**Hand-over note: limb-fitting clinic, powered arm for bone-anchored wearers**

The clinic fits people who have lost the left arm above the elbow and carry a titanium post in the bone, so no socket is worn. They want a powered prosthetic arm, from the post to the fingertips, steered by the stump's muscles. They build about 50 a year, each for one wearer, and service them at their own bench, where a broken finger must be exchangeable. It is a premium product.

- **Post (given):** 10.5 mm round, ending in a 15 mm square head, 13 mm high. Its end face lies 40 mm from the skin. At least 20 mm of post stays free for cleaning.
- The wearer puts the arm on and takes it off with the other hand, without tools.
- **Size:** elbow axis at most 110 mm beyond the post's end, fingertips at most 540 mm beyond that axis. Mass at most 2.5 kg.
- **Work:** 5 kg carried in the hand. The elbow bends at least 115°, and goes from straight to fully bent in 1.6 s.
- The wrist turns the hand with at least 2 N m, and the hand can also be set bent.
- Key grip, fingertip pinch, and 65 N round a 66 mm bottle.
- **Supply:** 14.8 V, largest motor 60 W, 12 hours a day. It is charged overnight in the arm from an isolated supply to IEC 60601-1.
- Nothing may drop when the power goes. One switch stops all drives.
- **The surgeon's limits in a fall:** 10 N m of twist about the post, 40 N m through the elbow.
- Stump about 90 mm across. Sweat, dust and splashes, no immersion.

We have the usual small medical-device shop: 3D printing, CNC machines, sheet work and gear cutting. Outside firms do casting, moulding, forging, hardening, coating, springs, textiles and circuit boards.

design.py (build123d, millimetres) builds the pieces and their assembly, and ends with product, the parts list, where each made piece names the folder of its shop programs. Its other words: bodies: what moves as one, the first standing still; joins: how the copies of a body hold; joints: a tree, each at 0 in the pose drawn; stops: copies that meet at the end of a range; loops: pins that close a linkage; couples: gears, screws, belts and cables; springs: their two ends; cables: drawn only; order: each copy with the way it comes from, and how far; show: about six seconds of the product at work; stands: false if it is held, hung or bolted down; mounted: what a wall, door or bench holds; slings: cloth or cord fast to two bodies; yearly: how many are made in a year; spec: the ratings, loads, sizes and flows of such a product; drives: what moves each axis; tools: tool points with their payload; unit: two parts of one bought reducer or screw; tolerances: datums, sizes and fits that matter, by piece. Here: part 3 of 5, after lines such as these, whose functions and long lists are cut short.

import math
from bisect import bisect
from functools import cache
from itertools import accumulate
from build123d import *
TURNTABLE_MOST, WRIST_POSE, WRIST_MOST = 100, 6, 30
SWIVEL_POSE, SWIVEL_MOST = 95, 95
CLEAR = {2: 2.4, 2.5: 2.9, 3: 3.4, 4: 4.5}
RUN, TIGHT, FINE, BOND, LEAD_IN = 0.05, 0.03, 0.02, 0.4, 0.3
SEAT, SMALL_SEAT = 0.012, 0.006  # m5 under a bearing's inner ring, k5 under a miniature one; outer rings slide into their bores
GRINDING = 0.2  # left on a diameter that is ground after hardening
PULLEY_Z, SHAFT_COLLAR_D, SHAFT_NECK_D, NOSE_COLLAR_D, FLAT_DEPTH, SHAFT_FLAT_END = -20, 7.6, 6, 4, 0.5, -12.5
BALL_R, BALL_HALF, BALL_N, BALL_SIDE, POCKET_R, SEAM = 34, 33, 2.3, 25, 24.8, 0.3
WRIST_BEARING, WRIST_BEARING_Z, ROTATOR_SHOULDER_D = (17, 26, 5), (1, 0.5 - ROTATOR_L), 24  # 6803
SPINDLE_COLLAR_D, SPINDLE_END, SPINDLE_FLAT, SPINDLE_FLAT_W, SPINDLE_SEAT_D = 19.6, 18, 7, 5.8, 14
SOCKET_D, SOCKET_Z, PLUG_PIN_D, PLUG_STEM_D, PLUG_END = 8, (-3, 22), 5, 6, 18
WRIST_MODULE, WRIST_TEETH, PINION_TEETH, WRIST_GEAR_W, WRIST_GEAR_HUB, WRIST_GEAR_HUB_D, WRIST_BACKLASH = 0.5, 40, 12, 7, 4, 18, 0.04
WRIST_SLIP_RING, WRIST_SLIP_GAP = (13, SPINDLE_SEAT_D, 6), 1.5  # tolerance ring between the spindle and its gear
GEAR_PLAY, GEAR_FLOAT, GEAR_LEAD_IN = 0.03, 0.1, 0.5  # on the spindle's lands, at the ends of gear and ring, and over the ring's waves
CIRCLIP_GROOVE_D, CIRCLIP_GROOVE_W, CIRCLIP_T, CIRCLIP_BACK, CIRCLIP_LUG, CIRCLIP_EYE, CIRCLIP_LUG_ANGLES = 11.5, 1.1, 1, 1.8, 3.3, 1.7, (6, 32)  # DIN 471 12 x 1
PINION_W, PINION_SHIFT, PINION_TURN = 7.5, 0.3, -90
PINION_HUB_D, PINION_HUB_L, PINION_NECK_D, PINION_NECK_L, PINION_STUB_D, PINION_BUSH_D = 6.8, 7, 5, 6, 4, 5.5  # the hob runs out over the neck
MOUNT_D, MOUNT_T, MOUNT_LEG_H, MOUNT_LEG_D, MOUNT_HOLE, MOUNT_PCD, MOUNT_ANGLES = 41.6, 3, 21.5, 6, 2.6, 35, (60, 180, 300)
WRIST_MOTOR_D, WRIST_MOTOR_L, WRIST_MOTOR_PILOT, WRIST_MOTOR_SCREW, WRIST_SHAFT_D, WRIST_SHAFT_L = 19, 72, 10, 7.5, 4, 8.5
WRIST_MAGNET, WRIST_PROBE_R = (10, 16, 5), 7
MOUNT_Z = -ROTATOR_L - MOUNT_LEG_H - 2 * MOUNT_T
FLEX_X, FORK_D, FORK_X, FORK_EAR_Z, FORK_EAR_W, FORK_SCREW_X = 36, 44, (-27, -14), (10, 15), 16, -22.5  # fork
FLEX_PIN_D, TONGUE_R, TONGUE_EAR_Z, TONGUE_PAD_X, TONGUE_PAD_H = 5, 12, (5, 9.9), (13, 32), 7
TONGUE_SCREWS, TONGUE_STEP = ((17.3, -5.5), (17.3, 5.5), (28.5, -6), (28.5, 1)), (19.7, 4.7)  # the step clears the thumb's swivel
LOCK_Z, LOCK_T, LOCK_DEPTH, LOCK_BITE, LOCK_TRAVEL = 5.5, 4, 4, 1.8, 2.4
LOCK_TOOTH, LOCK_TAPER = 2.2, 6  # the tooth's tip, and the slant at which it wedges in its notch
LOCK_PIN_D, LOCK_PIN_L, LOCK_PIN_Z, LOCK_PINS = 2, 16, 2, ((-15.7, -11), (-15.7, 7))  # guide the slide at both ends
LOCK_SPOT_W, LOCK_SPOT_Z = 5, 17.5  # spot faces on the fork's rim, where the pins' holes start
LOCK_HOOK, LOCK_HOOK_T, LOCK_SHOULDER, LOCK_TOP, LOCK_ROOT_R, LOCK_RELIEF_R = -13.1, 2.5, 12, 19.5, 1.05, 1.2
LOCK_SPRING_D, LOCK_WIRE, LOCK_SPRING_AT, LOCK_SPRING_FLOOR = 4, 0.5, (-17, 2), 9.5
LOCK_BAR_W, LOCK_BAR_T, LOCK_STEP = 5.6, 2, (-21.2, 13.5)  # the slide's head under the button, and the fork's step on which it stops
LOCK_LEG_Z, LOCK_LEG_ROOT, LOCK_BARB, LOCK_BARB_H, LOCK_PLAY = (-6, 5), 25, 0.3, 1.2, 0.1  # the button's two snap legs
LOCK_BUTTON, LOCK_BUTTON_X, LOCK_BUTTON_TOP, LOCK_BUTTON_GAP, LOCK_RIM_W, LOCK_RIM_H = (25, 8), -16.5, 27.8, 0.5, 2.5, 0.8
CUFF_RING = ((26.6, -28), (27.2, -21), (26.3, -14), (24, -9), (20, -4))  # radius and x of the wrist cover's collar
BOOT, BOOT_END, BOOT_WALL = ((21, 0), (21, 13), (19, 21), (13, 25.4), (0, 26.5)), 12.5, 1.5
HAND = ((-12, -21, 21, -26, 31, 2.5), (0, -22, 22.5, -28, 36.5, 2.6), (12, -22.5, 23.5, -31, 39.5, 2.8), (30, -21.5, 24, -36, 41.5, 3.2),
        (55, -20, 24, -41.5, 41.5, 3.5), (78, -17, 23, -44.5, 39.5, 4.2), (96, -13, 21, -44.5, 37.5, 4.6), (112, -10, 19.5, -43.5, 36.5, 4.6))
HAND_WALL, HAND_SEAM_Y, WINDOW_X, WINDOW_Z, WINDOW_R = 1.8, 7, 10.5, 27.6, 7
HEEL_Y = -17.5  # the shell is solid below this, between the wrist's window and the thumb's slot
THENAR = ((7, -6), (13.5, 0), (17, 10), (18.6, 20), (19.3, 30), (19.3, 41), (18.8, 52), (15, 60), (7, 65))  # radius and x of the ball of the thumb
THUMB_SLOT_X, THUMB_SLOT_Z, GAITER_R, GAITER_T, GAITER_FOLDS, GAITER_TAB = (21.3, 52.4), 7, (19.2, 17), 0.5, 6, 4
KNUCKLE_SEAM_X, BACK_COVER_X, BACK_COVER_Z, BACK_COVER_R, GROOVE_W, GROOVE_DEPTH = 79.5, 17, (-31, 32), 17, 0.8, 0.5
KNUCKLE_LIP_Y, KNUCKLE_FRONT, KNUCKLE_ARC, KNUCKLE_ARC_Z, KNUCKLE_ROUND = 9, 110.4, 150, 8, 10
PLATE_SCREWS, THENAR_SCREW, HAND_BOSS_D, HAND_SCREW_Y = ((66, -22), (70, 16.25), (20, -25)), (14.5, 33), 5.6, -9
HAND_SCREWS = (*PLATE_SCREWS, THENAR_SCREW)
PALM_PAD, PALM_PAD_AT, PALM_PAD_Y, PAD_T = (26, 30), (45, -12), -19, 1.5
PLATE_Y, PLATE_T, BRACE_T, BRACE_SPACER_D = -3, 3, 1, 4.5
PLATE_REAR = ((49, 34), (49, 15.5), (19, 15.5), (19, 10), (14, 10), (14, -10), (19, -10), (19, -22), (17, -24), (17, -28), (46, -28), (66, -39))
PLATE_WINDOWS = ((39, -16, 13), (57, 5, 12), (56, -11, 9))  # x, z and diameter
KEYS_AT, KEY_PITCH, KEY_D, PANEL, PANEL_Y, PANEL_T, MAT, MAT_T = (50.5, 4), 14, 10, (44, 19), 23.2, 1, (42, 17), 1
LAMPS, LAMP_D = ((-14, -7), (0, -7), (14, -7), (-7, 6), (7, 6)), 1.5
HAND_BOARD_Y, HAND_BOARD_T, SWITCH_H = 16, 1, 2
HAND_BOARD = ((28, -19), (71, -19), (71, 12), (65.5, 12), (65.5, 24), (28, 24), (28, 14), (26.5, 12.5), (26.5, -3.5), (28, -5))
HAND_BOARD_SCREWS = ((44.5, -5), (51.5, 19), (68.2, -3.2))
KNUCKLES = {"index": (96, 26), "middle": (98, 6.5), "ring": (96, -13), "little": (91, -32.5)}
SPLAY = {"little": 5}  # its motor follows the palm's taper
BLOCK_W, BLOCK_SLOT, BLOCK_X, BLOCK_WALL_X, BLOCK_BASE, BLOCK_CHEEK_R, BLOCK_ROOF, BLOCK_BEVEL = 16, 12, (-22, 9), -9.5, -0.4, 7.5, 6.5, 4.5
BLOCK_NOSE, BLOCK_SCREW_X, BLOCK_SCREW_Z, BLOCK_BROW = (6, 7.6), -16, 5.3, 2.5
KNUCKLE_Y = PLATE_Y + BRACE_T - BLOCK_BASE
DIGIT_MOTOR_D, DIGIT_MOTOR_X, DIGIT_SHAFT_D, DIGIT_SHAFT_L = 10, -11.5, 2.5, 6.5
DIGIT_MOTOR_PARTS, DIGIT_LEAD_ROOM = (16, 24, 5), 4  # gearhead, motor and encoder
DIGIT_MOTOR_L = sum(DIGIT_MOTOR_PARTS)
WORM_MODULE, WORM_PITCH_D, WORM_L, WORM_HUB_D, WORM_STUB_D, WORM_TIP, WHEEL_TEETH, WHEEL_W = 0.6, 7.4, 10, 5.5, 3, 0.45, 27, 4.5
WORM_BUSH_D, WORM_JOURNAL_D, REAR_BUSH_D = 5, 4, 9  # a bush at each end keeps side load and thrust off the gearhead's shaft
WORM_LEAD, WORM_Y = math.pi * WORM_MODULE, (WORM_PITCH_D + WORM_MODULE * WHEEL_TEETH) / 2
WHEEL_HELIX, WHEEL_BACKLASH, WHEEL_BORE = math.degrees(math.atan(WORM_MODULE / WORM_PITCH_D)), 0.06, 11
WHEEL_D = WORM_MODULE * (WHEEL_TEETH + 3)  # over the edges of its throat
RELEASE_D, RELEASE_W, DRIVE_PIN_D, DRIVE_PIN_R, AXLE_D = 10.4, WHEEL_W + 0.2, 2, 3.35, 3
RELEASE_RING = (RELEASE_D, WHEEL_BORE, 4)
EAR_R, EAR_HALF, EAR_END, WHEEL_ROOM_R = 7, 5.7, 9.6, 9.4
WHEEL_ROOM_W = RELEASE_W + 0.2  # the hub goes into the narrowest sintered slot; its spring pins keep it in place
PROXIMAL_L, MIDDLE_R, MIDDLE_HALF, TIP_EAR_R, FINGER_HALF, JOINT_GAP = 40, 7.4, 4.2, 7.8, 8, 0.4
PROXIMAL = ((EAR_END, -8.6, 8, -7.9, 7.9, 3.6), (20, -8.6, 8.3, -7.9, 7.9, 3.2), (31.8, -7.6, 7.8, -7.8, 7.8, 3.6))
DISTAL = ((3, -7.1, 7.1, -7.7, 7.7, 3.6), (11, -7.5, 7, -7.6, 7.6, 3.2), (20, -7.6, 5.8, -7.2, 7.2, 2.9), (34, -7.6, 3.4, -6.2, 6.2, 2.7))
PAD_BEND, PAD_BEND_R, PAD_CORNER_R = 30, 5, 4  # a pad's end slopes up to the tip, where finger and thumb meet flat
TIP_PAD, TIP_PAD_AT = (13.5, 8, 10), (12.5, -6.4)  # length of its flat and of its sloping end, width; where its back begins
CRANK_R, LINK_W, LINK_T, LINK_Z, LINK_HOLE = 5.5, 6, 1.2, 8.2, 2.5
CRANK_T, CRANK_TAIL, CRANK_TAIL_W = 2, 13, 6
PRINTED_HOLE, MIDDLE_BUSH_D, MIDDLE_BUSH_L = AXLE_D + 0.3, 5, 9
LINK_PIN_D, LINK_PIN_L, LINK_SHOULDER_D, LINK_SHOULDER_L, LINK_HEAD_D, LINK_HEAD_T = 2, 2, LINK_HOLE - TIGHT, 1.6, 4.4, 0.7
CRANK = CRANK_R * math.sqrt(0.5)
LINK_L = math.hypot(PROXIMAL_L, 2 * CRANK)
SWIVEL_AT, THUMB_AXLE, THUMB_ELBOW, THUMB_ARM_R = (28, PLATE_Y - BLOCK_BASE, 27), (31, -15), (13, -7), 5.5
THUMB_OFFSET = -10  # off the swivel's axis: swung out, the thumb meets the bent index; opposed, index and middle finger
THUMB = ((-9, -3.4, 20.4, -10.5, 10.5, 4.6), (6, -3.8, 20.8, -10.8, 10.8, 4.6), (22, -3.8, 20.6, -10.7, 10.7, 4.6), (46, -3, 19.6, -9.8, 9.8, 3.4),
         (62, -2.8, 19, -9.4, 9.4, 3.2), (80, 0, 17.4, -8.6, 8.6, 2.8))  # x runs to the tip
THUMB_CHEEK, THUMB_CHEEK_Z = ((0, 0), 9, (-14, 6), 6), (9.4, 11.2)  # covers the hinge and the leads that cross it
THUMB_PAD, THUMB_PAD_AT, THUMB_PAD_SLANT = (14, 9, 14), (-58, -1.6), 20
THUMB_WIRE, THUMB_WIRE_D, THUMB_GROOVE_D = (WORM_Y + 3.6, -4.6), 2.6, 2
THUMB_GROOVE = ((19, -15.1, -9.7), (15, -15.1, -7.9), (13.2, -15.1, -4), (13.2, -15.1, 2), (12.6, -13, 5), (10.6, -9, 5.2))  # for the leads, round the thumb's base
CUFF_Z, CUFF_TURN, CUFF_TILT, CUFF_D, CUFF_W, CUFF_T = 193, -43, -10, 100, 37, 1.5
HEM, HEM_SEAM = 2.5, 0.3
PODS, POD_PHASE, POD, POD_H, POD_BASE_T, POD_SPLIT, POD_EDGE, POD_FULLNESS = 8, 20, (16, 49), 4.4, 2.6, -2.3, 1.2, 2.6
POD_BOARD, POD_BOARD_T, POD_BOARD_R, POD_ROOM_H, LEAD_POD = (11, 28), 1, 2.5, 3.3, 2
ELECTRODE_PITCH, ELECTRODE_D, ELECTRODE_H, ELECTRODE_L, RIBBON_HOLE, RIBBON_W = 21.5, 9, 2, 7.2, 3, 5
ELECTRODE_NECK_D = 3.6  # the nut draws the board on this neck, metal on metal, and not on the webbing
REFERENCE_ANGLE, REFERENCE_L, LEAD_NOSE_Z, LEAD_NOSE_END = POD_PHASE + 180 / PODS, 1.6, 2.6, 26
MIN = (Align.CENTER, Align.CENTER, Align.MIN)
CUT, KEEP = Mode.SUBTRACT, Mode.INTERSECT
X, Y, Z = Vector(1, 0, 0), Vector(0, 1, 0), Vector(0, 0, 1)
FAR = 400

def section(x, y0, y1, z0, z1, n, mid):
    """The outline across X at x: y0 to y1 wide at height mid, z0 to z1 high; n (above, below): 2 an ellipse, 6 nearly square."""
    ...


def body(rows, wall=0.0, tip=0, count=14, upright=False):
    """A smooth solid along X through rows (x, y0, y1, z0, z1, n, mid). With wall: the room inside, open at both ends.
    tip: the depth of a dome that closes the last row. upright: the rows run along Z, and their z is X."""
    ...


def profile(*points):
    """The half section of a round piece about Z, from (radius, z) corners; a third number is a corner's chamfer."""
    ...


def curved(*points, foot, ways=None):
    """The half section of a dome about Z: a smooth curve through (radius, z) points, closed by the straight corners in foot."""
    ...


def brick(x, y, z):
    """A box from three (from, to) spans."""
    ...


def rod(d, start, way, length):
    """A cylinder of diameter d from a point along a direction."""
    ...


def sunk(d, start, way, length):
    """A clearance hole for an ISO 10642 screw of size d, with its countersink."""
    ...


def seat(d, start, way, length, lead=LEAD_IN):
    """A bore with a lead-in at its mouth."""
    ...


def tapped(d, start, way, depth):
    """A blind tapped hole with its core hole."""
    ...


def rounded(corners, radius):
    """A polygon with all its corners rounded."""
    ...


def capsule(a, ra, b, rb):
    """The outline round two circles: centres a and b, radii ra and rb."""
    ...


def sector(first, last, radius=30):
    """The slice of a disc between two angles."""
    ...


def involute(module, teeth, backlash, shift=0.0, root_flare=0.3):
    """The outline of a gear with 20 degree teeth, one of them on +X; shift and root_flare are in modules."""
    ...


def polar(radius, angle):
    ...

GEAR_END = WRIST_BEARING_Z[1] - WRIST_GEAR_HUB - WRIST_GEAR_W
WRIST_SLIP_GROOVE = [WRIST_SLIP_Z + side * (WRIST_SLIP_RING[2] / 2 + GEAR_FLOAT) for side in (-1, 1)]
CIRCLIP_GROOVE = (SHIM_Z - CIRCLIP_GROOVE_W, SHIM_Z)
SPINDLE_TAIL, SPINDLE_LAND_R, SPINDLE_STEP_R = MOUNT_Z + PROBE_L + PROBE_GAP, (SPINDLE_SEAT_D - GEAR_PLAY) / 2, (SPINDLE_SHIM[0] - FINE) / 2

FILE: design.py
FORK_START, FRONT_BEARING_END = FLEX_X + FORK_X[0], WRIST_BEARING_Z[0] + WRIST_BEARING[2]
SPINDLE_FLAT_Z = [FLEX_X + FORK_SCREW_X + side * SPINDLE_FLAT_W / 2 for side in (-1, 1)]

SPINDLE = ((SOCKET_D / 2, SPINDLE_TAIL, LEAD_IN), ((WRIST_MAGNET[0] - RUN) / 2, SPINDLE_TAIL, LEAD_IN), ((WRIST_MAGNET[0] - RUN) / 2, SPINDLE_TAIL + WRIST_MAGNET[2]),
           (SPINDLE_STEP_R, SPINDLE_TAIL + WRIST_MAGNET[2], LEAD_IN), (SPINDLE_STEP_R, CIRCLIP_GROOVE[0]), *((CIRCLIP_GROOVE_D / 2, z) for z in CIRCLIP_GROOVE),
           (SPINDLE_STEP_R, CIRCLIP_GROOVE[1]), (SPINDLE_STEP_R, GEAR_END - GEAR_FLOAT), (SPINDLE_LAND_R, GEAR_END - GEAR_FLOAT, LEAD_IN),
           (SPINDLE_LAND_R, WRIST_SLIP_GROOVE[0]), *((WRIST_SLIP_RING[0] / 2, z) for z in WRIST_SLIP_GROOVE),
           (SPINDLE_LAND_R, WRIST_SLIP_GROOVE[1]), (SPINDLE_LAND_R, WRIST_BEARING_Z[1]),
           ((WRIST_BEARING[0] + SEAT) / 2, WRIST_BEARING_Z[1], LEAD_IN), ((WRIST_BEARING[0] + SEAT) / 2, FRONT_BEARING_END),
           (SPINDLE_COLLAR_D / 2, FRONT_BEARING_END), (SPINDLE_COLLAR_D / 2, FORK_START),
           ((WRIST_BEARING[0] - RUN) / 2, FORK_START), ((WRIST_BEARING[0] - RUN) / 2, SPINDLE_END - 0.2, 0.5), (SOCKET_D / 2, SPINDLE_END - 0.2, LEAD_IN))


def make_wrist_spindle():
    with BuildPart() as spindle:
        revolve(profile(*SPINDLE), Axis.Z)
        add(brick((-FAR, FAR), (-FAR, -SPINDLE_FLAT), SPINDLE_FLAT_Z), mode=CUT)
    return spindle.part


def make_spindle_circlip():
    """It takes a pull on the hand, through shim and gear, to the rear bearing, also while the gear slips."""
    r, (gap, lug) = CIRCLIP_GROOVE_D / 2, CIRCLIP_LUG_ANGLES
    with BuildPart() as clip:
        with BuildSketch():
            with Locations((CIRCLIP_BACK / 4, 0)):
                Circle(r + 0.75 * CIRCLIP_BACK)
            add(sector(180 - lug, 180 + lug, r + CIRCLIP_LUG))
            add(sector(180 - gap, 180 + gap), mode=CUT)
            Circle(r, mode=CUT)
            with Locations(*[polar(r + CIRCLIP_LUG / 2, 180 + side * (gap + lug) / 2) for side in (-1, 1)]):
                Circle(CIRCLIP_EYE / 2, mode=CUT)
        extrude(amount=CIRCLIP_T)
    return clip.part


def gear_blank(tip, bore, width, hub_d=0, hub=0, lead=0.2):
    """The corners of a turned gear blank that stands on z = 0."""
    step = ((hub_d / 2, width), (hub_d / 2, width + hub)) if hub else ()
    return ((bore / 2, 0, 0.2), (tip / 2, 0), (tip / 2, width), *step, (bore / 2, width + hub, lead))


WRIST_GEAR_TIP = WRIST_MODULE * (WRIST_TEETH + 2 - 2 * PINION_SHIFT)
WRIST_GEAR = gear_blank(WRIST_GEAR_TIP, SPINDLE_SEAT_D - GRINDING, WRIST_GEAR_W, WRIST_GEAR_HUB_D, WRIST_GEAR_HUB, GEAR_LEAD_IN + GRINDING / 2)
PINION_TIP, PINION_REAR, PINION_BORE_L = WRIST_MODULE * (PINION_TEETH + 2 + 2 * PINION_SHIFT), -PINION_NECK_L - PINION_HUB_L, PINION_HUB_L - 1.5
PINION_GRUB_Z, PINION_FRONT = PINION_REAR + PINION_BORE_L / 2, PINION_W + MOUNT_T


def pinion_corners(tip, stock=0.0):
    bore, stub = WRIST_SHAFT_D / 2, (PINION_STUB_D - TIGHT + stock) / 2
    return ((bore, PINION_REAR, 0.2), (PINION_HUB_D / 2, PINION_REAR), (PINION_HUB_D / 2, -PINION_NECK_L), (PINION_NECK_D / 2, -PINION_NECK_L), (PINION_NECK_D / 2, 0),
            (tip / 2, 0), (tip / 2, PINION_W), (stub, PINION_W), (stub, PINION_FRONT, LEAD_IN + stock / 2), (0, PINION_FRONT),
            (0, PINION_REAR + PINION_BORE_L), (bore, PINION_REAR + PINION_BORE_L))


def make_wrist_gear():
    """Two lands of the spindle centre it. It drives through the tolerance ring between them, and slips on its waves when the hand is twisted."""
    with BuildPart() as gear:
        extrude(involute(WRIST_MODULE, WRIST_TEETH, WRIST_BACKLASH, -PINION_SHIFT), WRIST_GEAR_W, dir=Z)
        Cylinder(WRIST_GEAR_HUB_D / 2, WRIST_GEAR_W + WRIST_GEAR_HUB, align=MIN)
        add([seat(SPINDLE_SEAT_D, (0, 0, WRIST_GEAR_W + WRIST_GEAR_HUB), -Z, FAR, GEAR_LEAD_IN), seat(SPINDLE_SEAT_D, (0, 0, 0), Z, 1, 0.2)], mode=CUT)
    return gear.part


def make_wrist_pinion():
    with BuildPart() as pinion:
        revolve(profile(*pinion_corners(PINION_STUB_D + 0.5)), Axis.Z)
        extrude(involute(WRIST_MODULE, PINION_TEETH, WRIST_BACKLASH, PINION_SHIFT), PINION_W, dir=Z)
        add(rod(2, (0, 0, PINION_GRUB_Z), X, PINION_HUB_D), mode=CUT)
    return pinion.part


def make_wrist_motor():
    bore, pilot, r = WRIST_SHAFT_D / 2 + TIGHT, (WRIST_MOTOR_PILOT - FINE) / 2, WRIST_MOTOR_D / 2
    with BuildPart() as motor:
        revolve(profile((bore, 1.5), (pilot, 1.5, LEAD_IN), (pilot, 0), (r, 0), (r, -30), (r - 0.4, -30), (r - 0.4, -30.6), (r, -30.6), (r, -WRIST_MOTOR_L, 0.6),
                        (0, -WRIST_MOTOR_L), (0, -8), (bore, -8)), Axis.Z)
        add([rod(2, (0, side * WRIST_MOTOR_SCREW, 0), -Z, 4) for side in (-1, 1)], mode=CUT)
    return motor.part


def make_wrist_motor_shaft():
    with BuildPart() as shaft:
        revolve(profile((0, -8), ((WRIST_SHAFT_D - FINE) / 2, -8), ((WRIST_SHAFT_D - FINE) / 2, WRIST_SHAFT_L, LEAD_IN), (0, WRIST_SHAFT_L)), Axis.Z)
        add(brick((WRIST_SHAFT_D / 2 - FLAT_DEPTH, FAR), (-FAR, FAR), (4.5, FAR)), mode=CUT)
    return shaft.part


def make_coaxial_plug():
    """Six bands on a pin; it stands in the motor mount, and stays with the forearm."""
    stem, foot, neck = (PLUG_STEM_D - RUN) / 2, MOUNT_Z + MOUNT_T, SOCKET_Z[0] - 1
    with BuildPart() as plug:
        revolve(profile((0, MOUNT_Z), (stem, MOUNT_Z, LEAD_IN), (stem, foot), (stem + 1.5, foot), (stem + 1.5, foot + 1), (stem, foot + 1), (stem, neck, LEAD_IN),
                        (PLUG_PIN_D / 2, neck), (PLUG_PIN_D / 2, PLUG_END, 1), (0, PLUG_END)), Axis.Z)
        with Locations(*[(0, 0, 3 * k) for k in range(6)]):
            Torus(PLUG_PIN_D / 2 + 0.1, 0.3, mode=CUT)
    return plug.part


def make_coaxial_socket():
    """It stands in the wrist's fork, slides into the spindle, and comes away with the hand."""
    (mouth, end), bore, r = SOCKET_Z, PLUG_PIN_D / 2 + TIGHT, (SOCKET_D - RUN) / 2
    with BuildPart() as socket:
        revolve(profile((bore, mouth, 0.5), (r, mouth, 0.5), (r, end, LEAD_IN), (0, end), (0, PLUG_END + 1), (bore, PLUG_END + 1)), Axis.Z)
    return socket.part


# ---------------------------------------------------------------- flexion wrist

LOCK_BACK, LOCK_FRONT = FORK_X[1] - LOCK_DEPTH, -TONGUE_R - 0.2
LOCK_BAR_X, LOCK_BAR_HALF = [LOCK_BUTTON_X + side * LOCK_BAR_W / 2 for side in (-1, 1)], LOCK_Z + LOCK_T
FORK_BORE_L = SPINDLE_END - FORK_START + 0.2


def lock_tooth(length):
    """The outline of the tooth as it stands in the middle notch."""
    tip, half = LOCK_BITE - TONGUE_R, LOCK_TOOTH / 2 + length * math.tan(math.radians(LOCK_TAPER))
    return Face(Wire.make_polygon([(LOCK_TOOTH / 2, tip), (-LOCK_TOOTH / 2, tip), (-half, tip - length), (half, tip - length)]))


def make_wrist_fork():
    with BuildPart() as fork:
        add(rod(FORK_D, (FORK_X[0], 0, 0), X, FORK_X[1] - FORK_X[0]))
        with BuildSketch(Plane.YZ.offset(FORK_X[1])):
            with GridLocations(0, sum(FORK_EAR_Z), 1, 2):
                RectangleRounded(FORK_EAR_W, FORK_EAR_Z[1] - FORK_EAR_Z[0], 1)
        extrude(amount=FORK_EAR_W / 2 - 1.5 - FORK_X[1])
        add([seat(WRIST_BEARING[0], (FORK_X[0], 0, 0), X, FORK_BORE_L), rod(SOCKET_D, (FORK_X[0], 0, 0), X, FORK_X[1] - FORK_X[0])], mode=CUT)
        with BuildSketch(Plane.XY.offset(LOCK_SPOT_Z)):
            with Locations(*[(x + LOCK_SPOT_W / 2, y) for x, y in LOCK_PINS]):
                SlotCenterToCenter(LOCK_SPOT_W, LOCK_SPOT_W)
        extrude(amount=FORK_D, mode=CUT)
        add([rod(LOCK_PIN_D - FINE, (x, y, LOCK_PIN_Z - 0.5), Z, FORK_D) for x, y in LOCK_PINS], mode=CUT)
        add(brick((LOCK_BACK, FORK_X[1]), (-FAR, FAR), (LOCK_Z - 0.1, LOCK_Z + LOCK_T + 0.1)), mode=CUT)
        add(brick((LOCK_STEP[0], FAR), (LOCK_STEP[1], FAR), (-FAR, FAR)), mode=CUT)
        Cylinder((FLEX_PIN_D - FINE) / 2, FAR, mode=CUT)
        add(rod(5, (FORK_SCREW_X, 0, 0), -Y, FORK_D), mode=CUT)
        add(rod(LOCK_SPRING_D + 0.3, (LOCK_SPRING_AT[0], LOCK_SPRING_FLOOR, LOCK_SPRING_AT[1]), Y, FORK_D), mode=CUT)
    return fork.part


def make_wrist_tongue():
    """Two ears on the flexion pins, one with the three lock notches, and a pad for the palm plate."""
    half, root = TONGUE_EAR_Z[1], LOCK_TOOTH / 2
    with BuildPart() as tongue:
        with BuildSketch() as side:
            Circle(TONGUE_R)
            with Locations((TONGUE_PAD_X[1] / 2, PLATE_Y + TONGUE_PAD_H / 2)):
                Rectangle(TONGUE_PAD_X[1], TONGUE_PAD_H)
            fillet(side.vertices().filter_by(lambda v: 0 < v.X < TONGUE_PAD_X[0]), 3.2)
        extrude(amount=half, both=True)
        add(brick((-FAR, TONGUE_PAD_X[0]), (-FAR, FAR), (-TONGUE_EAR_Z[0], TONGUE_EAR_Z[0])), mode=CUT)
        with BuildSketch(Plane.XY.offset(TONGUE_EAR_Z[0])):
            with PolarLocations(TONGUE_R - LOCK_BITE, 3, -90 - WRIST_MOST, 3 * WRIST_MOST):
                add(capsule((0, 0), root, (4, 0), root + 4 * math.sin(math.radians(LOCK_TAPER))))
        extrude(amount=half, mode=CUT)
        Cylinder((FLEX_PIN_D + RUN) / 2, FAR, mode=CUT)
        add(brick((TONGUE_STEP[0], FAR), (-FAR, FAR), (TONGUE_STEP[1], FAR)), mode=CUT)
        add([rod(2.5, (x, PLATE_Y, z), Y, TONGUE_PAD_H) for x, z in TONGUE_SCREWS], mode=CUT)
    return tongue.part


def make_lock_slide():
    """Pressed toward the palm, it draws its tooth out of the tongue; two slots guide it on the fork's pins.
    Spring and button both bear on the bar at its head, so that the wrist stays locked even without the button."""
    back, under, (rear, front), chin = LOCK_BACK + 0.1, LOCK_HOOK - LOCK_HOOK_T, LOCK_BAR_X, LOCK_STEP[1] + LOCK_TRAVEL
    with BuildPart() as slide:
        with BuildSketch() as side:
            Polygon((back, under), (3, under), (3, LOCK_HOOK), (LOCK_FRONT, LOCK_HOOK), (LOCK_FRONT, LOCK_SHOULDER), (front, LOCK_SHOULDER),
                    (front, LOCK_TOP), (rear, LOCK_TOP), (rear, chin), (back, chin), align=None)
            fillet(side.vertices().filter_by(lambda v: v.X < -1 and v.Y < 0), 3.2)
            add(lock_tooth(4))
            roots = ((-LOCK_TOOTH / 2, LOCK_HOOK), (LOCK_TOOTH / 2, LOCK_HOOK), (front, LOCK_SHOULDER))
            fillet([side.vertices().sort_by_distance(root)[0] for root in roots], LOCK_ROOT_R)
            with Locations((back, chin - LOCK_RELIEF_R)):
                Circle(LOCK_RELIEF_R, mode=CUT)
            with Locations(*[(x, y + LOCK_TRAVEL / 2) for x, y in LOCK_PINS]):
                SlotCenterToCenter(LOCK_TRAVEL + 2 * SEAM, LOCK_PIN_D + RUN, rotation=90, mode=CUT)
        extrude(amount=LOCK_T)
        add(brick(LOCK_BAR_X, (LOCK_TOP - LOCK_BAR_T, LOCK_TOP), (LOCK_T - 2 * LOCK_BAR_HALF, 0)))
    return slide.part


def button_outline(grow):
    x, z, r = LOCK_BUTTON_X, (LOCK_BUTTON[0] - LOCK_BUTTON[1]) / 2, LOCK_BUTTON[1] / 2 + grow
    return Plane.ZX * capsule((-z, x), r, (z, x), r)


def make_lock_button():
    """A cap that lies on the slide's bar from end to end; two legs snap under the bar."""
    inner, outer, catch = LOCK_BAR_W / 2 + LOCK_PLAY, LOCK_BUTTON[1] / 2, LOCK_TOP - LOCK_BAR_T - LOCK_PLAY
    barb, (first, last) = LOCK_BAR_W / 2 - LOCK_BARB, LOCK_LEG_Z
    leg = ((inner, LOCK_LEG_ROOT), (inner, catch), (barb, catch), (inner, catch - LOCK_BARB_H), (outer, catch - LOCK_BARB_H), (outer, LOCK_LEG_ROOT))
    with BuildPart() as button:
        extrude(Pos(0, LOCK_TOP - LOCK_BAR_T / 2) * button_outline(0), FAR, dir=Y)
        add(rod(2 * LOCK_BUTTON_TOP, (-FAR / 2, 0, 0), X, FAR), mode=KEEP)
        add(brick((-FAR, FAR), (0, LOCK_TOP), (-LOCK_BAR_HALF - LOCK_PLAY, LOCK_BAR_HALF + LOCK_PLAY)), mode=CUT)
        for side in (-1, 1):
            slit = sorted(LOCK_BUTTON_X + side * off for off in (inner - GROOVE_W, FAR))
            add(brick(slit, (0, LOCK_LEG_ROOT), (first - GROOVE_W, last + GROOVE_W)), mode=CUT)
            extrude(Face(Wire.make_polygon([(LOCK_BUTTON_X + side * off, y, first) for off, y in leg])), last - first, dir=Z)
    return button.part


LOCK_SPRING_L = LOCK_TOP - LOCK_BAR_T - LOCK_SPRING_FLOOR


def make_lock_spring():
    with BuildPart() as spring:
        Cylinder(LOCK_SPRING_D / 2, LOCK_SPRING_L, align=MIN)
        Cylinder(LOCK_SPRING_D / 2 - LOCK_WIRE, FAR, mode=CUT)
    return spring.part


@cache
def boot(grow):
    """The barrel about the flexion axis over which the palm slides."""
    edge = [(r + grow * math.cos(k * math.pi / 8) if r else 0, z + grow * math.sin(k * math.pi / 8)) for k, (r, z) in enumerate(BOOT)]
    return Solid.revolve(curved(*[(r, -z) for r, z in edge[:0:-1]], *edge, foot=[]), 360, Axis.Z)


def cover_collar(grow):
    edge = [(r + grow, x) for r, x in CUFF_RING]
    return Solid.revolve(curved(*edge, foot=[(0, edge[-1][1]), (0, edge[0][1])]), 360, Axis.Z).rotate(Axis.Y, 90)


def make_wrist_cover():
    """A raised rim guards the lock's button."""
    bore = (FORK_D + BOND) / 2
    with BuildPart() as cover:
        extrude(button_outline(LOCK_BUTTON_GAP + LOCK_RIM_W), FAR, dir=Y)
        add(cover_collar(LOCK_RIM_H), mode=KEEP)
        add(cover_collar(0))
        add(boot(0))
        add(Solid.revolve(profile((0, -30), (bore, -30), (bore, -10), (18.3, -4), (0, -4)), 360, Axis.Z).rotate(Axis.Y, 90), mode=CUT)
        add(boot(-BOOT_WALL), mode=CUT)
        split(bisect_by=Plane.YZ.offset(BOOT_END), keep=Keep.BOTTOM)
        extrude(button_outline(LOCK_BUTTON_GAP), FAR, dir=Y, mode=CUT)
        add(rod(5.2, (FORK_SCREW_X, 0, 0), -Y, FORK_D), mode=CUT)
    return cover.part


# ---------------------------------------------------------------- palm

KNUCKLE_PLACES = [Pos(x, KNUCKLE_Y, z) * Rot(0, SPLAY.get(name, 0), 0) for name, (x, z) in KNUCKLES.items()]


def on_palm(knuckle, x, z):
    """A place under a knuckle block, in the palm's x and z."""
    at = (knuckle * Pos(x, 0, z)).position
    return at.X, at.Z


BLOCK_SCREWS = [on_palm(knuckle, BLOCK_SCREW_X, side * BLOCK_SCREW_Z) for knuckle in KNUCKLE_PLACES for side in (-1, 1)]
SWIVEL_SCREWS = [(SWIVEL_AT[0] + side * BLOCK_SCREW_Z, SWIVEL_AT[2] + BLOCK_SCREW_X) for side in (-1, 1)]
KNUCKLE_PITCH = KNUCKLES["index"][1] - KNUCKLES["middle"][1]


def knuckle_line(offset, half=BLOCK_W / 2):
    """Corners along the row of knuckles, from the little finger to the index, offset along x."""
    return [on_palm(knuckle, offset, side * half) for knuckle in reversed(KNUCKLE_PLACES) for side in (-1, 1)]


def make_palm_plate():
    """Drawn flat: its y is the palm's z, and z = 0 is the face that carries the drives."""
    with BuildPart() as plate:
        with BuildSketch():
            add(rounded([*PLATE_REAR, *knuckle_line(BLOCK_WALL_X - 0.3, BLOCK_W / 2 + 0.8)], 0.8))
            for x, z, d in PLATE_WINDOWS:
                with Locations((x, z)):
                    Circle(d / 2, mode=CUT)
        extrude(amount=PLATE_T)
        add([sunk(2.5, (x, z, PLATE_T), -Z, PLATE_T) for x, z in (*BLOCK_SCREWS, *SWIVEL_SCREWS, *TONGUE_SCREWS)], mode=CUT)
        with Locations(*PLATE_SCREWS):
            Cylinder(1.2, FAR, mode=CUT)
        with Locations(*HAND_BOARD_SCREWS):
            Cylinder(1, FAR, mode=CUT)
    return plate.part


def make_knuckle_brace():
    """Rubber between the finger blocks and the plate; their screws clamp through spacers."""
    with BuildPart() as brace:
        with BuildSketch():
            add(rounded([*knuckle_line(BLOCK_WALL_X - 0.5, BLOCK_W / 2 + 0.6), *knuckle_line(BLOCK_X[0], BLOCK_W / 2 + 0.6)[::-1]], 0.6))
            with Locations(*BLOCK_SCREWS):
                Circle(BRACE_SPACER_D / 2 + 0.05, mode=CUT)
        extrude(amount=BRACE_T)
    return brace.part


def knuckle_front(wall):
    """The rounded front of the knuckle cover, turned about an axis square to the palm, behind the wrist's joint."""
    edge, r = KNUCKLE_ARC - KNUCKLE_ROUND, KNUCKLE_ROUND - wall
    arc = [Vector(edge, KNUCKLE_LIP_Y + 2) + polar(r, angle) for angle in (0, 30, 60)]
    tail = [arc[2], arc[2] + polar(30, 150), (0, arc[2].Y + 15), (0, -40), (edge + r, -40), arc[0]]
    half = Face(Wire([Edge.make_three_point_arc(*arc), *Wire.make_polygon(tail, close=False).edges()]))
    return Solid.revolve(half, 360, Axis.Y).rotate(Axis.Y, 180).translate((KNUCKLE_FRONT - KNUCKLE_ARC, 0, KNUCKLE_ARC_Z))


def across(outline, y0, y1):
    """An outline in the palm's x and z, drawn out from y0 to y1."""
    return Solid.extrude(Pos(0, y0, 0) * (Plane.XZ * outline), Y * (y1 - y0))


def stadium(at, length, width):
    reach = (length - width) / 2
    return capsule((at[0] - reach, at[1]), width / 2, (at[0] + reach, at[1]), width / 2)


def hand_openings():
    """The window round the wrist's barrel, and the room in which the fingers swing."""
    window = rounded([(-40, -70), (WINDOW_X, -70), (WINDOW_X, WINDOW_Z), (-40, WINDOW_Z)], WINDOW_R)
    line = knuckle_line(BLOCK_WALL_X - 1, KNUCKLE_PITCH / 2 - 1.5)
    swing = Face(Wire.make_polygon([(line[0][0], -70), *line[1:-1], (line[-1][0], 70), (150, 70), (150, -70)]))
    return [across(window, -50, 50), boot(0.7), across(swing, -50, KNUCKLE_LIP_Y)]


KEYS = [(KEYS_AT[0] + k * KEY_PITCH, KEYS_AT[1] + 0.8) for k in (-1, 0, 1)]
LAMP_PLACES = [(KEYS_AT[0] + x, KEYS_AT[1] + 0.6 + z) for x, z in LAMPS]
MAT_Y = PANEL_Y - MAT_T


def make_back_shell():
    cover = lambda grow: rounded([(BACK_COVER_X - grow, BACK_COVER_Z[0] - grow), (150, BACK_COVER_Z[0] - grow), (150, BACK_COVER_Z[1] + grow),
                                  (BACK_COVER_X - grow, BACK_COVER_Z[1] + grow)], BACK_COVER_R + grow)
    with BuildPart() as seams:
        add(across(cover(GROOVE_W), HAND_SEAM_Y + 2, 40))
        add([across(cover(0), 0, 41), brick((KNUCKLE_SEAM_X + GROOVE_W / 2, FAR), (0, 41), (-70, 70))], mode=CUT)
        add(brick((KNUCKLE_SEAM_X, KNUCKLE_SEAM_X + GROOVE_W), (0, 40), (-70, 70)))
        add(body(HAND, GROOVE_DEPTH), mode=CUT)
    with BuildPart() as room:
        add(body(HAND, HAND_WALL))
        add(knuckle_front(HAND_WALL), mode=KEEP)
        add([rod(HAND_BOSS_D, (x, -40, z), Y, 80) for x, z in HAND_SCREWS], mode=CUT)
    with BuildPart() as shell:
        add(body(HAND))
        add(knuckle_front(0), mode=KEEP)
        add([room.part, seams.part], mode=CUT)
        split(bisect_by=Plane.ZX.offset(HAND_SEAM_Y + 0.1))
        add([rod(HAND_BOSS_D - 0.4, (x, PLATE_Y, z), Y, HAND_SEAM_Y - PLATE_Y + 1) for x, z in HAND_SCREWS])
        add([rod(1.7, (x, PLATE_Y, z), Y, 9) for x, z in HAND_SCREWS], mode=CUT)
        add(hand_openings(), mode=CUT)
        add(across(stadium(KEYS_AT, PANEL[0] + 2.6, PANEL[1] + 2.6), MAT_Y - 1.4, PANEL_Y + PANEL_T))
        add([across(stadium(KEYS_AT, PANEL[0] + 0.4, PANEL[1] + 0.4), PANEL_Y, 40), across(stadium(KEYS_AT, MAT[0] + 0.3, MAT[1] + 0.3), MAT_Y, 40)], mode=CUT)
        add([*(rod(8, (x, 10, z), Y, 30) for x, z in KEYS), *(rod(LAMP_D + 0.3, (x, 10, z), Y, 30) for x, z in LAMP_PLACES)], mode=CUT)
    return shell.part


def thenar(wall):
    """The ball of the thumb, turned about the swivel's axis; three folds run round it."""
    edge = [(r - wall, x) for r, x in THENAR]
    edge[0], edge[-1] = (edge[0][0], edge[0][1] + wall), (edge[-1][0], edge[-1][1] - wall)
    solid = Solid.revolve(curved(*edge, foot=[(0, edge[-1][1]), (0, edge[0][1])]), 360, Axis.Z)
    if not wall:
        solid = solid.cut(*[Solid.make_torus(r + 0.5, 1, Plane.XY.offset(x)) for r, x in THENAR[1:4]])
    return solid.rotate(Axis.Z, 90).rotate(Axis.Y, 90).translate((0, *SWIVEL_AT[1:]))


def palm_pad_outline(grow):
    (x, z), dx, dz = PALM_PAD_AT, PALM_PAD[0] / 2 + grow, PALM_PAD[1] / 2 + grow
    return rounded([(x - dx, z - dz), (x + dx, z - dz), (x + dx, z + dz), (x - dx, z + dz)], 7 + grow)


def make_palm_shell():
    under = PLATE_Y - PLATE_T
    with BuildPart() as room:
        add([body(HAND, HAND_WALL), thenar(HAND_WALL)])
        add([*(rod(7.4, (x, under if (x, z) in PLATE_SCREWS else PLATE_Y, z), -Y, 40) for x, z in HAND_SCREWS),
             across(palm_pad_outline(1.5), -40, PALM_PAD_Y + 1.5), brick((WINDOW_X - 1, THUMB_SLOT_X[0]), (-40, HEEL_Y), (-50, 50))], mode=CUT)
    with BuildPart() as shell:
        add([body(HAND), thenar(0)])
        add(room.part, mode=CUT)
        split(bisect_by=Plane.ZX.offset(HAND_SEAM_Y - 0.1), keep=Keep.BOTTOM)
        add(hand_openings(), mode=CUT)
        add([brick(THUMB_SLOT_X, (-50, 50), (THUMB_SLOT_Z, 70)), across(palm_pad_outline(0.2), -40, PALM_PAD_Y)], mode=CUT)
        for x, z in HAND_SCREWS:
            add([rod(2.5, (x, 0, z), -Y, 40), rod(4.8, (x, HAND_SCREW_Y, z), -Y, 40)], mode=CUT)
    return shell.part


GAITER_W = THUMB_SLOT_X[1] - THUMB_SLOT_X[0] - 2 * SEAM


def gaiter_corners():
    """The gaiter's middle line about the swivel's axis: a tab on the back shell's rim, the pleats, a tab on the thumb's base."""
    first = -math.degrees(math.asin((HAND_SEAM_Y + 0.1 - GAITER_T / 2 - SWIVEL_AT[1]) / GAITER_R[0]))
    arm = SWIVEL_POSE - math.degrees(math.atan2(THUMB_OFFSET, THUMB_ELBOW[0]))
    flank = Vector(*polar(EAR_END + GAITER_TAB, arm)) + polar(THUMB_ARM_R + GAITER_T / 2, arm - 90)
    pleats = [Vector(*polar(GAITER_R[k % 2], first + (SWIVEL_POSE - first) * k / (2 * GAITER_FOLDS))) for k in range(2 * GAITER_FOLDS + 1)]
    return [pleats[0] - X * GAITER_TAB, *pleats, flank, flank - polar(GAITER_TAB, arm)]


def make_thumb_gaiter():
    """Pleated, coated cloth over the thumb's slot; the thumb folds it up as it swings out."""
    with BuildPart() as gaiter:
        with BuildSketch():
            with BuildLine():
                FilletPolyline(*gaiter_corners(), radius=1.5 * GAITER_T)
            trace(line_width=GAITER_T)
        extrude(amount=GAITER_W, dir=Z)
    return gaiter.part


def make_palm_pad():
    with BuildPart() as pad:
        extrude(Pos(-PALM_PAD_AT[0], -PALM_PAD_AT[1]) * palm_pad_outline(0), PAD_T, dir=Z)
    return pad.part


def on_panel(places):
    """Places in the palm's x and z, as seen on the key panel."""
    return [(x - KEYS_AT[0], KEYS_AT[1] - z) for x, z in places]


def make_key_panel():
    with BuildPart() as panel:
        with BuildSketch():
            SlotOverall(*PANEL)
            with Locations(*on_panel(KEYS)):
                Circle(KEY_D / 2 + 0.3, mode=CUT)
            with Locations(*on_panel(LAMP_PLACES)):
                Circle(LAMP_D / 2, mode=CUT)
        extrude(amount=PANEL_T)
    return panel.part


def make_key_mat():
    """Translucent, so that the lamps shine through; a stem under each key reaches its switch."""
    stem, top = MAT_Y - HAND_BOARD_Y - HAND_BOARD_T - SWITCH_H - 0.2, MAT_T + PANEL_T + 0.5
    with BuildPart() as mat:
        with BuildSketch():
            SlotOverall(*MAT)
        extrude(amount=MAT_T)
        key = Solid.revolve(profile((0, -stem), (1.4, -stem), (1.6, 0), (KEY_D / 2, 0), (KEY_D / 2 - 0.1, top, 0.3), (4, top), (3.7, top - 0.4), (0, top - 0.4)), 360, Axis.Z)
        with Locations(*on_panel(KEYS)):
            add(key)
    return mat.part


def make_hand_board():
    """Its y is the palm's -z."""
    with BuildPart() as board:
        with BuildSketch():
            add(rounded([(x, -z) for x, z in HAND_BOARD], 1))
            with Locations(*[(x, -z) for x, z in HAND_BOARD_SCREWS]):
                Circle(1.1, mode=CUT)
        extrude(amount=HAND_BOARD_T)
    return board.part


def make_standoff():
    height = HAND_BOARD_Y - PLATE_Y
    with BuildPart() as standoff:
        with BuildSketch():
            RegularPolygon(1.5, 6, major_radius=False)
        extrude(amount=height)
        add(rod(2, (0, 0, 0), -Z, PLATE_T))
        add(rod(2, (0, 0, height), -Z, 5), mode=CUT)
    return standoff.part


# ---------------------------------------------------------------- digit drive, six alike

BLOCK_TOP, BLOCK_THREAD = WORM_Y + BLOCK_ROOF, 6

def make_knuckle_block():
    """Holds the bonded gearmotor and the worm over the knuckle's axle; a digit is exchanged with its block."""
    half, rear, front = BLOCK_W / 2, *BLOCK_X
    with BuildPart() as block:
        with BuildSketch() as side:
            Polygon((rear, BLOCK_BASE), (0, BLOCK_BASE), (BLOCK_CHEEK_R, 0), (front, BLOCK_NOSE[1]), (front, BLOCK_TOP - BLOCK_BROW),
                    (front - BLOCK_BROW, BLOCK_TOP), (rear, BLOCK_TOP), align=None)
            Circle(BLOCK_CHEEK_R)
            fillet(side.vertices().filter_by(lambda v: -BLOCK_CHEEK_R - 1 < v.X < 0 and v.Y < 0), 2.1)
        extrude(amount=half, both=True)
        with BuildSketch(Plane.ZX.offset(BLOCK_NOSE[1])):
            with Locations((0, BLOCK_WALL_X + BLOCK_W)):
                RectangleRounded(BLOCK_SLOT, 2 * BLOCK_W, 2.6)
        extrude(amount=-FAR, mode=CUT)
        with BuildSketch(Plane.ZX) as window:
            with Locations((0, (BLOCK_WALL_X + BLOCK_NOSE[0]) / 2)):
                RectangleRounded(DIGIT_MOTOR_D, BLOCK_NOSE[0] - BLOCK_WALL_X, 2.1)
        extrude(amount=FAR, mode=CUT)
        with BuildSketch(Plane.YZ):
            with GridLocations(0, BLOCK_W, 1, 2):
                with Locations((BLOCK_TOP, 0)):
                    RegularPolygon(BLOCK_BEVEL, 4)
        extrude(amount=FAR, both=True, mode=CUT)
        add([seat(DIGIT_MOTOR_D, (rear, WORM_Y, 0), X, DIGIT_MOTOR_X - rear), rod(REAR_BUSH_D, (rear, WORM_Y, 0), X, BLOCK_WALL_X - rear + 2.5),
             rod(WORM_BUSH_D, (rear, WORM_Y, 0), X, FAR)], mode=CUT)
        Cylinder((AXLE_D - FINE) / 2, FAR, mode=CUT)
        add(rod(LINK_PIN_D, (CRANK, CRANK, 0), Z, half), mode=CUT)
        add([tapped(2.5, (BLOCK_SCREW_X, BLOCK_BASE, side * BLOCK_SCREW_Z), Y, BLOCK_THREAD) for side in (-1, 1)], mode=CUT)
    return block.part


def make_digit_motor():
    r, bore = (DIGIT_MOTOR_D - FINE) / 2, DIGIT_SHAFT_D / 2 + TIGHT
    with BuildPart() as motor:
        revolve(profile((bore, 0), (r, 0, LEAD_IN), (r, -DIGIT_MOTOR_L, 0.5), (0, -DIGIT_MOTOR_L), (0, -5), (bore, -5)), Axis.Z)
        add([sleeve(2 * (r - SEAM), FAR, -end - GROOVE_DEPTH, -end) for end in accumulate(DIGIT_MOTOR_PARTS[:2])], mode=CUT)
    return motor.part


def make_digit_motor_shaft():
    with BuildPart() as shaft:
        revolve(profile((0, -5), ((DIGIT_SHAFT_D - FINE) / 2, -5), ((DIGIT_SHAFT_D - FINE) / 2, DIGIT_SHAFT_L, LEAD_IN), (0, DIGIT_SHAFT_L)), Axis.Z)
        add(brick((DIGIT_SHAFT_D / 2 - FLAT_DEPTH, FAR), (-FAR, FAR), (1, FAR)), mode=CUT)
    return shaft.part


WORM_TIP_R, WORM_ROOT_R = WORM_PITCH_D / 2 + WORM_MODULE, WORM_PITCH_D / 2 - 1.25 * WORM_MODULE
WORM_REAR, WORM_SHOULDER, WORM_FRONT, WORM_END = DIGIT_MOTOR_X + 0.2, BLOCK_WALL_X + RUN, BLOCK_NOSE[0] - RUN, BLOCK_X[1] - 0.2
WORM_BORE, WORM_BORE_L, WORM_GRUB_Z = DIGIT_SHAFT_D, DIGIT_SHAFT_L + 0.5, (BLOCK_WALL_X - WORM_L / 2) / 2


def worm_corners(stock=0.0):
    journal, stub = (WORM_JOURNAL_D - TIGHT + stock) / 2, (WORM_STUB_D - TIGHT + stock) / 2
    return ((WORM_BORE / 2, WORM_REAR, 0.2), (journal, WORM_REAR, 0.2 + stock / 2), (journal, WORM_SHOULDER), (WORM_HUB_D / 2, WORM_SHOULDER), (WORM_HUB_D / 2, -WORM_L / 2),
            (WORM_TIP_R, -WORM_L / 2, 0.8), (WORM_TIP_R, WORM_L / 2, 0.8), (WORM_HUB_D / 2, WORM_L / 2), (WORM_HUB_D / 2, WORM_FRONT), (stub, WORM_FRONT),
            (stub, WORM_END, LEAD_IN + stock / 2), (0, WORM_END), (0, WORM_REAR + WORM_BORE_L), (WORM_BORE / 2, WORM_REAR + WORM_BORE_L))


def make_worm():
    """One start, right-handed; at a lead angle under 5 degrees it holds the grip without current."""
    spread = WORM_TIP / 2 + (WORM_TIP_R + 0.1 - WORM_ROOT_R) * math.tan(math.radians(20))
    groove = profile((WORM_ROOT_R, -WORM_TIP / 2), (WORM_TIP_R + 0.1, -spread), (WORM_TIP_R + 0.1, spread), (WORM_ROOT_R, WORM_TIP / 2))
    turn = Solid.sweep(groove, Edge.make_helix(WORM_LEAD, WORM_LEAD, WORM_ROOT_R), is_frenet=True)
    with BuildPart() as worm:
        revolve(profile(*worm_corners()), Axis.Z)
        for k in range(-4, 4):
            add(turn.rotate(Axis.Z, -90).translate(Z * k * WORM_LEAD), mode=CUT)
        add(rod(2, (0, 0, WORM_GRUB_Z), X, WORM_HUB_D), mode=CUT)
    return worm.part


WHEEL = gear_blank(WHEEL_D, WHEEL_BORE, WHEEL_W)


def throat(off):
    """How much higher the wheel's teeth stand, this far off its middle plane, to follow the worm round."""
    return math.hypot(WORM_PITCH_D / 2, off) - WORM_PITCH_D / 2


def make_worm_wheel():
    """Throated, so that the worm bears along lines across two teeth: about 460 MPa in a grip, and 610 when the ring slips."""
    twist = math.degrees(math.tan(math.radians(WHEEL_HELIX)) / (WORM_MODULE * WHEEL_TEETH / 2))
    sections = [Pos(0, 0, WHEEL_W / 2 + off) * Rot(0, 0, twist * off) * involute(WORM_MODULE, WHEEL_TEETH, WHEEL_BACKLASH, throat(off) / WORM_MODULE, 0.08)
                for off in (-WHEEL_W / 2, 0, WHEEL_W / 2)]
    with BuildPart() as wheel:
        loft(sections)
        Cylinder(WHEEL_D / 2, FAR, mode=KEEP)
        add([seat(WHEEL_BORE, (0, 0, 0), Z, WHEEL_W, 0.2), seat(WHEEL_BORE, (0, 0, WHEEL_W), -Z, 1, 0.2)], mode=CUT)
    return wheel.part


RELEASE = (((AXLE_D + RUN) / 2, 0), (RELEASE_D / 2, 0, 0.2), (RELEASE_D / 2, RELEASE_W, 0.2), ((AXLE_D + RUN) / 2, RELEASE_W))


def make_release_hub():
    """Pinned to the finger; the wheel slips on it, through a tolerance ring, when the finger takes a blow."""
    with BuildPart() as hub:
        revolve(profile(*RELEASE), Axis.Z)
        with GridLocations(2 * DRIVE_PIN_R, 0, 2, 1):
            Cylinder(DRIVE_PIN_D / 2, FAR, mode=CUT)
    return hub.part


def make_tolerance_ring(size=RELEASE_RING, gap=0.0):
    bore, outside, width = size
    with BuildPart() as ring:
        Cylinder(outside / 2 + TIGHT, width)
        Cylinder(bore / 2 - TIGHT, FAR, mode=CUT)
        if gap:
            Box(FAR, gap, FAR, align=(Align.MIN, Align.CENTER, Align.CENTER), mode=CUT)
    return ring.part


def wheel_room():
    """The slot, axle hole and pin holes where a digit takes its worm wheel."""
    return [rod(2 * WHEEL_ROOM_R, (0, 0, -WHEEL_ROOM_W / 2), Z, WHEEL_ROOM_W), rod(PRINTED_HOLE, (0, 0, -FINGER_HALF), Z, 2 * FINGER_HALF),
            *(rod(DRIVE_PIN_D, (side * DRIVE_PIN_R, 0, -FINGER_HALF), Z, 2 * FINGER_HALF) for side in (-1, 1))]


# ---------------------------------------------------------------- fingers and thumb

def make_proximal():
    with BuildPart() as finger:
        add(body(PROXIMAL, count=5))
        extrude(capsule((0, 0), EAR_R, (EAR_END + 3, 0), EAR_R - 0.4), EAR_HALF, dir=Z, both=True)
        extrude(capsule((PROXIMAL_L, 0), MIDDLE_R, (PROXIMAL_L - 12, 0), MIDDLE_R - 0.6), MIDDLE_HALF, dir=Z, both=True)
        add(wheel_room(), mode=CUT)
        add(rod(MIDDLE_BUSH_D + BOND / 2, (PROXIMAL_L, 0, -FINGER_HALF), Z, 2 * FINGER_HALF), mode=CUT)
    return finger.part


def pad_corners(size, off=0.0):
    """A pad seen from the side, this far off its back: flat along X from the origin, then sloping up."""
    flat, end, _ = size
    knee = Vector(flat + off * math.tan(math.radians(PAD_BEND / 2)), -off)
    return [Vector(0, -off), knee, Vector(flat, 0) + polar(end, PAD_BEND) + polar(off, PAD_BEND - 90)]


def bent_pad(size):
    with BuildPart() as pad:
        with BuildSketch():
            with BuildLine():
                FilletPolyline(*pad_corners(size, PAD_T / 2), radius=PAD_BEND_R + PAD_T / 2)
            trace(line_width=PAD_T)
        extrude(amount=size[2] / 2, dir=Z, both=True)
        fillet(pad.edges().filter_by(lambda edge: abs(edge.length - PAD_T) < 1e-3), PAD_CORNER_R)
    return pad.part


def pad_seat(size):
    """What a digit's tip gives up to its pad."""
    start, knee, end = pad_corners((size[0], 2 * size[1], 0))
    side = Face(Wire.make_polygon([start, knee, end, end - Y * 20, start - Y * 10]))
    return Solid.extrude(Pos(0, 0, -size[2]) * side.fillet_2d(PAD_BEND_R, side.vertices().sort_by_distance(knee)[:1]), Z * 2 * size[2])


TIP_PAD_PLACE, THUMB_PAD_PLACE = Pos(*TIP_PAD_AT), Pos(*THUMB_PAD_AT) * Rot(0, 180, 0) * Rot(0, 0, THUMB_PAD_SLANT)


def crank_outline(grow):
    with BuildSketch() as outline:
        Circle(TIP_EAR_R + grow)
        SlotCenterPoint((CRANK_TAIL / 2, 0), (0, 0), CRANK_TAIL_W + 2 * grow)
        fillet(outline.vertices().filter_by(lambda v: 0 < v.X < TIP_EAR_R + grow - 0.1), 2 - grow)
    return outline.sketch


def make_distal():
    slot = MIDDLE_HALF + JOINT_GAP
    with BuildPart() as tip:
        Cylinder(TIP_EAR_R, 2 * FINGER_HALF)
        fillet(tip.edges().filter_by(GeomType.CIRCLE), 1)
        add(body(DISTAL, tip=7, count=16))
        add(brick((-FAR, TIP_EAR_R + 0.2), (-FAR, FAR), (-slot, slot)), mode=CUT)
        extrude(Pos(0, 0, FINGER_HALF - CRANK_T) * crank_outline(0.2), FAR, dir=Z, mode=CUT)
        Cylinder(PRINTED_HOLE / 2, FAR, mode=CUT)
        add(TIP_PAD_PLACE * pad_seat(TIP_PAD), mode=CUT)
    return tip.part


def make_tip_crank():
    """Let into the fingertip's side, it takes the link's pull."""
    with BuildPart() as crank:
        extrude(crank_outline(0), CRANK_T, dir=Z)
        Cylinder((AXLE_D - FINE) / 2, FAR, mode=CUT)
        with Locations((CRANK, -CRANK)):
            Cylinder(LINK_PIN_D / 2, FAR, mode=CUT)
    return crank.part


def make_tip_pad():
    return bent_pad(TIP_PAD)


def make_thumb_pad():
    return bent_pad(THUMB_PAD)


def make_finger_link():
    with BuildPart() as link:
        with BuildSketch():
            SlotCenterPoint((LINK_L / 2, 0), (0, 0), LINK_W)
            with Locations((0, 0), (LINK_L, 0)):
                Circle(LINK_HOLE / 2, mode=CUT)
        extrude(amount=LINK_T)
    return link.part


LINK_PIN = ((0, -LINK_PIN_L), ((LINK_PIN_D + FINE) / 2, -LINK_PIN_L, 0.2), ((LINK_PIN_D + FINE) / 2, 0), (LINK_SHOULDER_D / 2, 0), (LINK_SHOULDER_D / 2, LINK_SHOULDER_L),
            (LINK_HEAD_D / 2, LINK_SHOULDER_L), (LINK_HEAD_D / 2, LINK_SHOULDER_L + LINK_HEAD_T, 0.2), (0, LINK_SHOULDER_L + LINK_HEAD_T))


def make_link_pin():
    with BuildPart() as pin:
        revolve(profile(*LINK_PIN), Axis.Z)
    return pin.part


THUMB_ARM = Vector(THUMB_ELBOW[0] - THUMB_AXLE[0], 0, THUMB_ELBOW[1] - THUMB_AXLE[1]).normalized()
THUMB_HINGE = Location(Plane((THUMB_AXLE[0], THUMB_OFFSET, THUMB_AXLE[1]), x_dir=THUMB_ARM, z_dir=Y))


def make_thumb_base():
    """A cranked cross link: one worm wheel swings it across the palm, the thumb's own drive walks round the other.
    That drive's leads are laid into the groove, plugs and all, and held there with silicone."""
    crank, sides = (THUMB_ELBOW[0], THUMB_OFFSET), (THUMB_OFFSET - EAR_HALF, THUMB_OFFSET + EAR_HALF)
    with BuildLine() as groove:
        FilletPolyline(*THUMB_GROOVE, radius=1.5 * THUMB_GROOVE_D)
    with BuildPart() as base:
        with BuildSketch():
            Circle(EAR_R)
            add(capsule((0, 0), THUMB_ARM_R, crank, THUMB_ARM_R))
        extrude(amount=EAR_HALF, both=True)
        add(across(capsule((THUMB_ELBOW[0], 0), EAR_HALF - 0.7, THUMB_ELBOW, EAR_HALF - 0.5), *sides))
        add(across(capsule(THUMB_ELBOW, EAR_HALF, THUMB_AXLE, EAR_R), *sides))
        add(wheel_room(), mode=CUT)
        add([room.moved(THUMB_HINGE) for room in wheel_room()], mode=CUT)
        with BuildSketch(Plane(groove.wire() @ 0, z_dir=groove.wire() % 0)):
            Circle(THUMB_GROOVE_D / 2)
        sweep(path=groove.wire(), mode=CUT)
    return base.part


def make_thumb():
    """A sleeve over the thumb's drive, in the drive's own axes. The motor's leads come forward beside it, and cross the hinge on its axis, under a cheek."""
    half, top, bevel, bore = BLOCK_W / 2 + 0.2, BLOCK_TOP + 0.3, BLOCK_BEVEL - 1.5, DIGIT_MOTOR_L - DIGIT_MOTOR_X + DIGIT_LEAD_ROOM
    (inside, outside), throat_x = THUMB_CHEEK_Z, BLOCK_WALL_X - 1.5
    with BuildPart() as thumb:
        add(body(THUMB, tip=8, count=18).rotate(Axis.Y, 180))
        extrude(capsule(*THUMB_CHEEK), outside, dir=Z, both=True)
        with BuildSketch(Plane.YZ.offset(BLOCK_X[0] - 5)):
            Polygon((BLOCK_BASE, -half), (top - bevel, -half), (top, bevel - half), (top, half - bevel), (top - bevel, half), (BLOCK_BASE, half), align=None)
        extrude(amount=60, mode=CUT)
        add([rod(DIGIT_MOTOR_D + 0.6, (0, WORM_Y, 0), -X, bore), THUMB_PAD_PLACE * pad_seat(THUMB_PAD)], mode=CUT)
        add(rod(THUMB_WIRE_D, (0, *THUMB_WIRE), -X, bore), mode=CUT)
        with BuildSketch():
            Polygon((throat_x, -20), (30, -20), (30, top - bevel + 0.4), (BLOCK_X[0], top - bevel + 0.4), (BLOCK_X[0], WORM_Y), (throat_x, 1), align=None)
        extrude(amount=inside, both=True, mode=CUT)
        for side in (-1, 1):
            at = (BLOCK_SCREW_X, BLOCK_BASE - PLATE_T, side * BLOCK_SCREW_Z)
            add([sunk(2.5, at, Y, PLATE_T), rod(5.6, at, -Y, 2)], mode=CUT)
    return thumb.part


# ---------------------------------------------------------------- electrode cuff

POD_ANGLES = [POD_PHASE - 90 + 360 * k / PODS for k in range(PODS)]
POD_UNDER = -CUFF_T - POD_BASE_T


def on_band(angle):
    """A place on the band's outside: Z outward, Y up the arm."""
    return Rot(0, 0, angle + 90) * Pos(0, -CUFF_D / 2, 0) * Rot(90, 0, 0)


def make_cuff_band():
    with BuildPart() as band:
        Cylinder(CUFF_D / 2, CUFF_W)
        Cylinder(CUFF_D / 2 - CUFF_T, FAR, mode=CUT)
        add([sleeve(CUFF_D - 2 * HEM_SEAM, FAR, z - HEM_SEAM / 2, z + HEM_SEAM / 2) for z in (HEM - CUFF_W / 2, CUFF_W / 2 - HEM)], mode=CUT)
        with Locations(*map(on_band, POD_ANGLES)):
            Cylinder(RIBBON_HOLE / 2, 8, mode=CUT)
            with GridLocations(0, ELECTRODE_PITCH, 1, 2):
                Cylinder((ELECTRODE_NECK_D + BOND) / 2, 8, mode=CUT)
        with Locations(on_band(REFERENCE_ANGLE)):
            Cylinder(CLEAR[2] / 2, 8, mode=CUT)
    return band.part


def pod_outline(z):
    """A blunt oval."""
    return Pos(0, 0, z) * Plane.YZ.to_local_coords(Face(section(0, -POD[0] / 2, POD[0] / 2, -POD[1] / 2, POD[1] / 2, (POD_FULLNESS, POD_FULLNESS), 0)))


def pod_room(grow, z0, z1):
    """The board's outline, this much larger, between two heights."""
    with BuildPart() as room:
        with BuildSketch(Plane.XY.offset(z0)):
            RectangleRounded(POD_BOARD[0] + 2 * grow, POD_BOARD[1] + 2 * grow, POD_BOARD_R + grow)
        extrude(amount=z1 - z0)
    return room.part
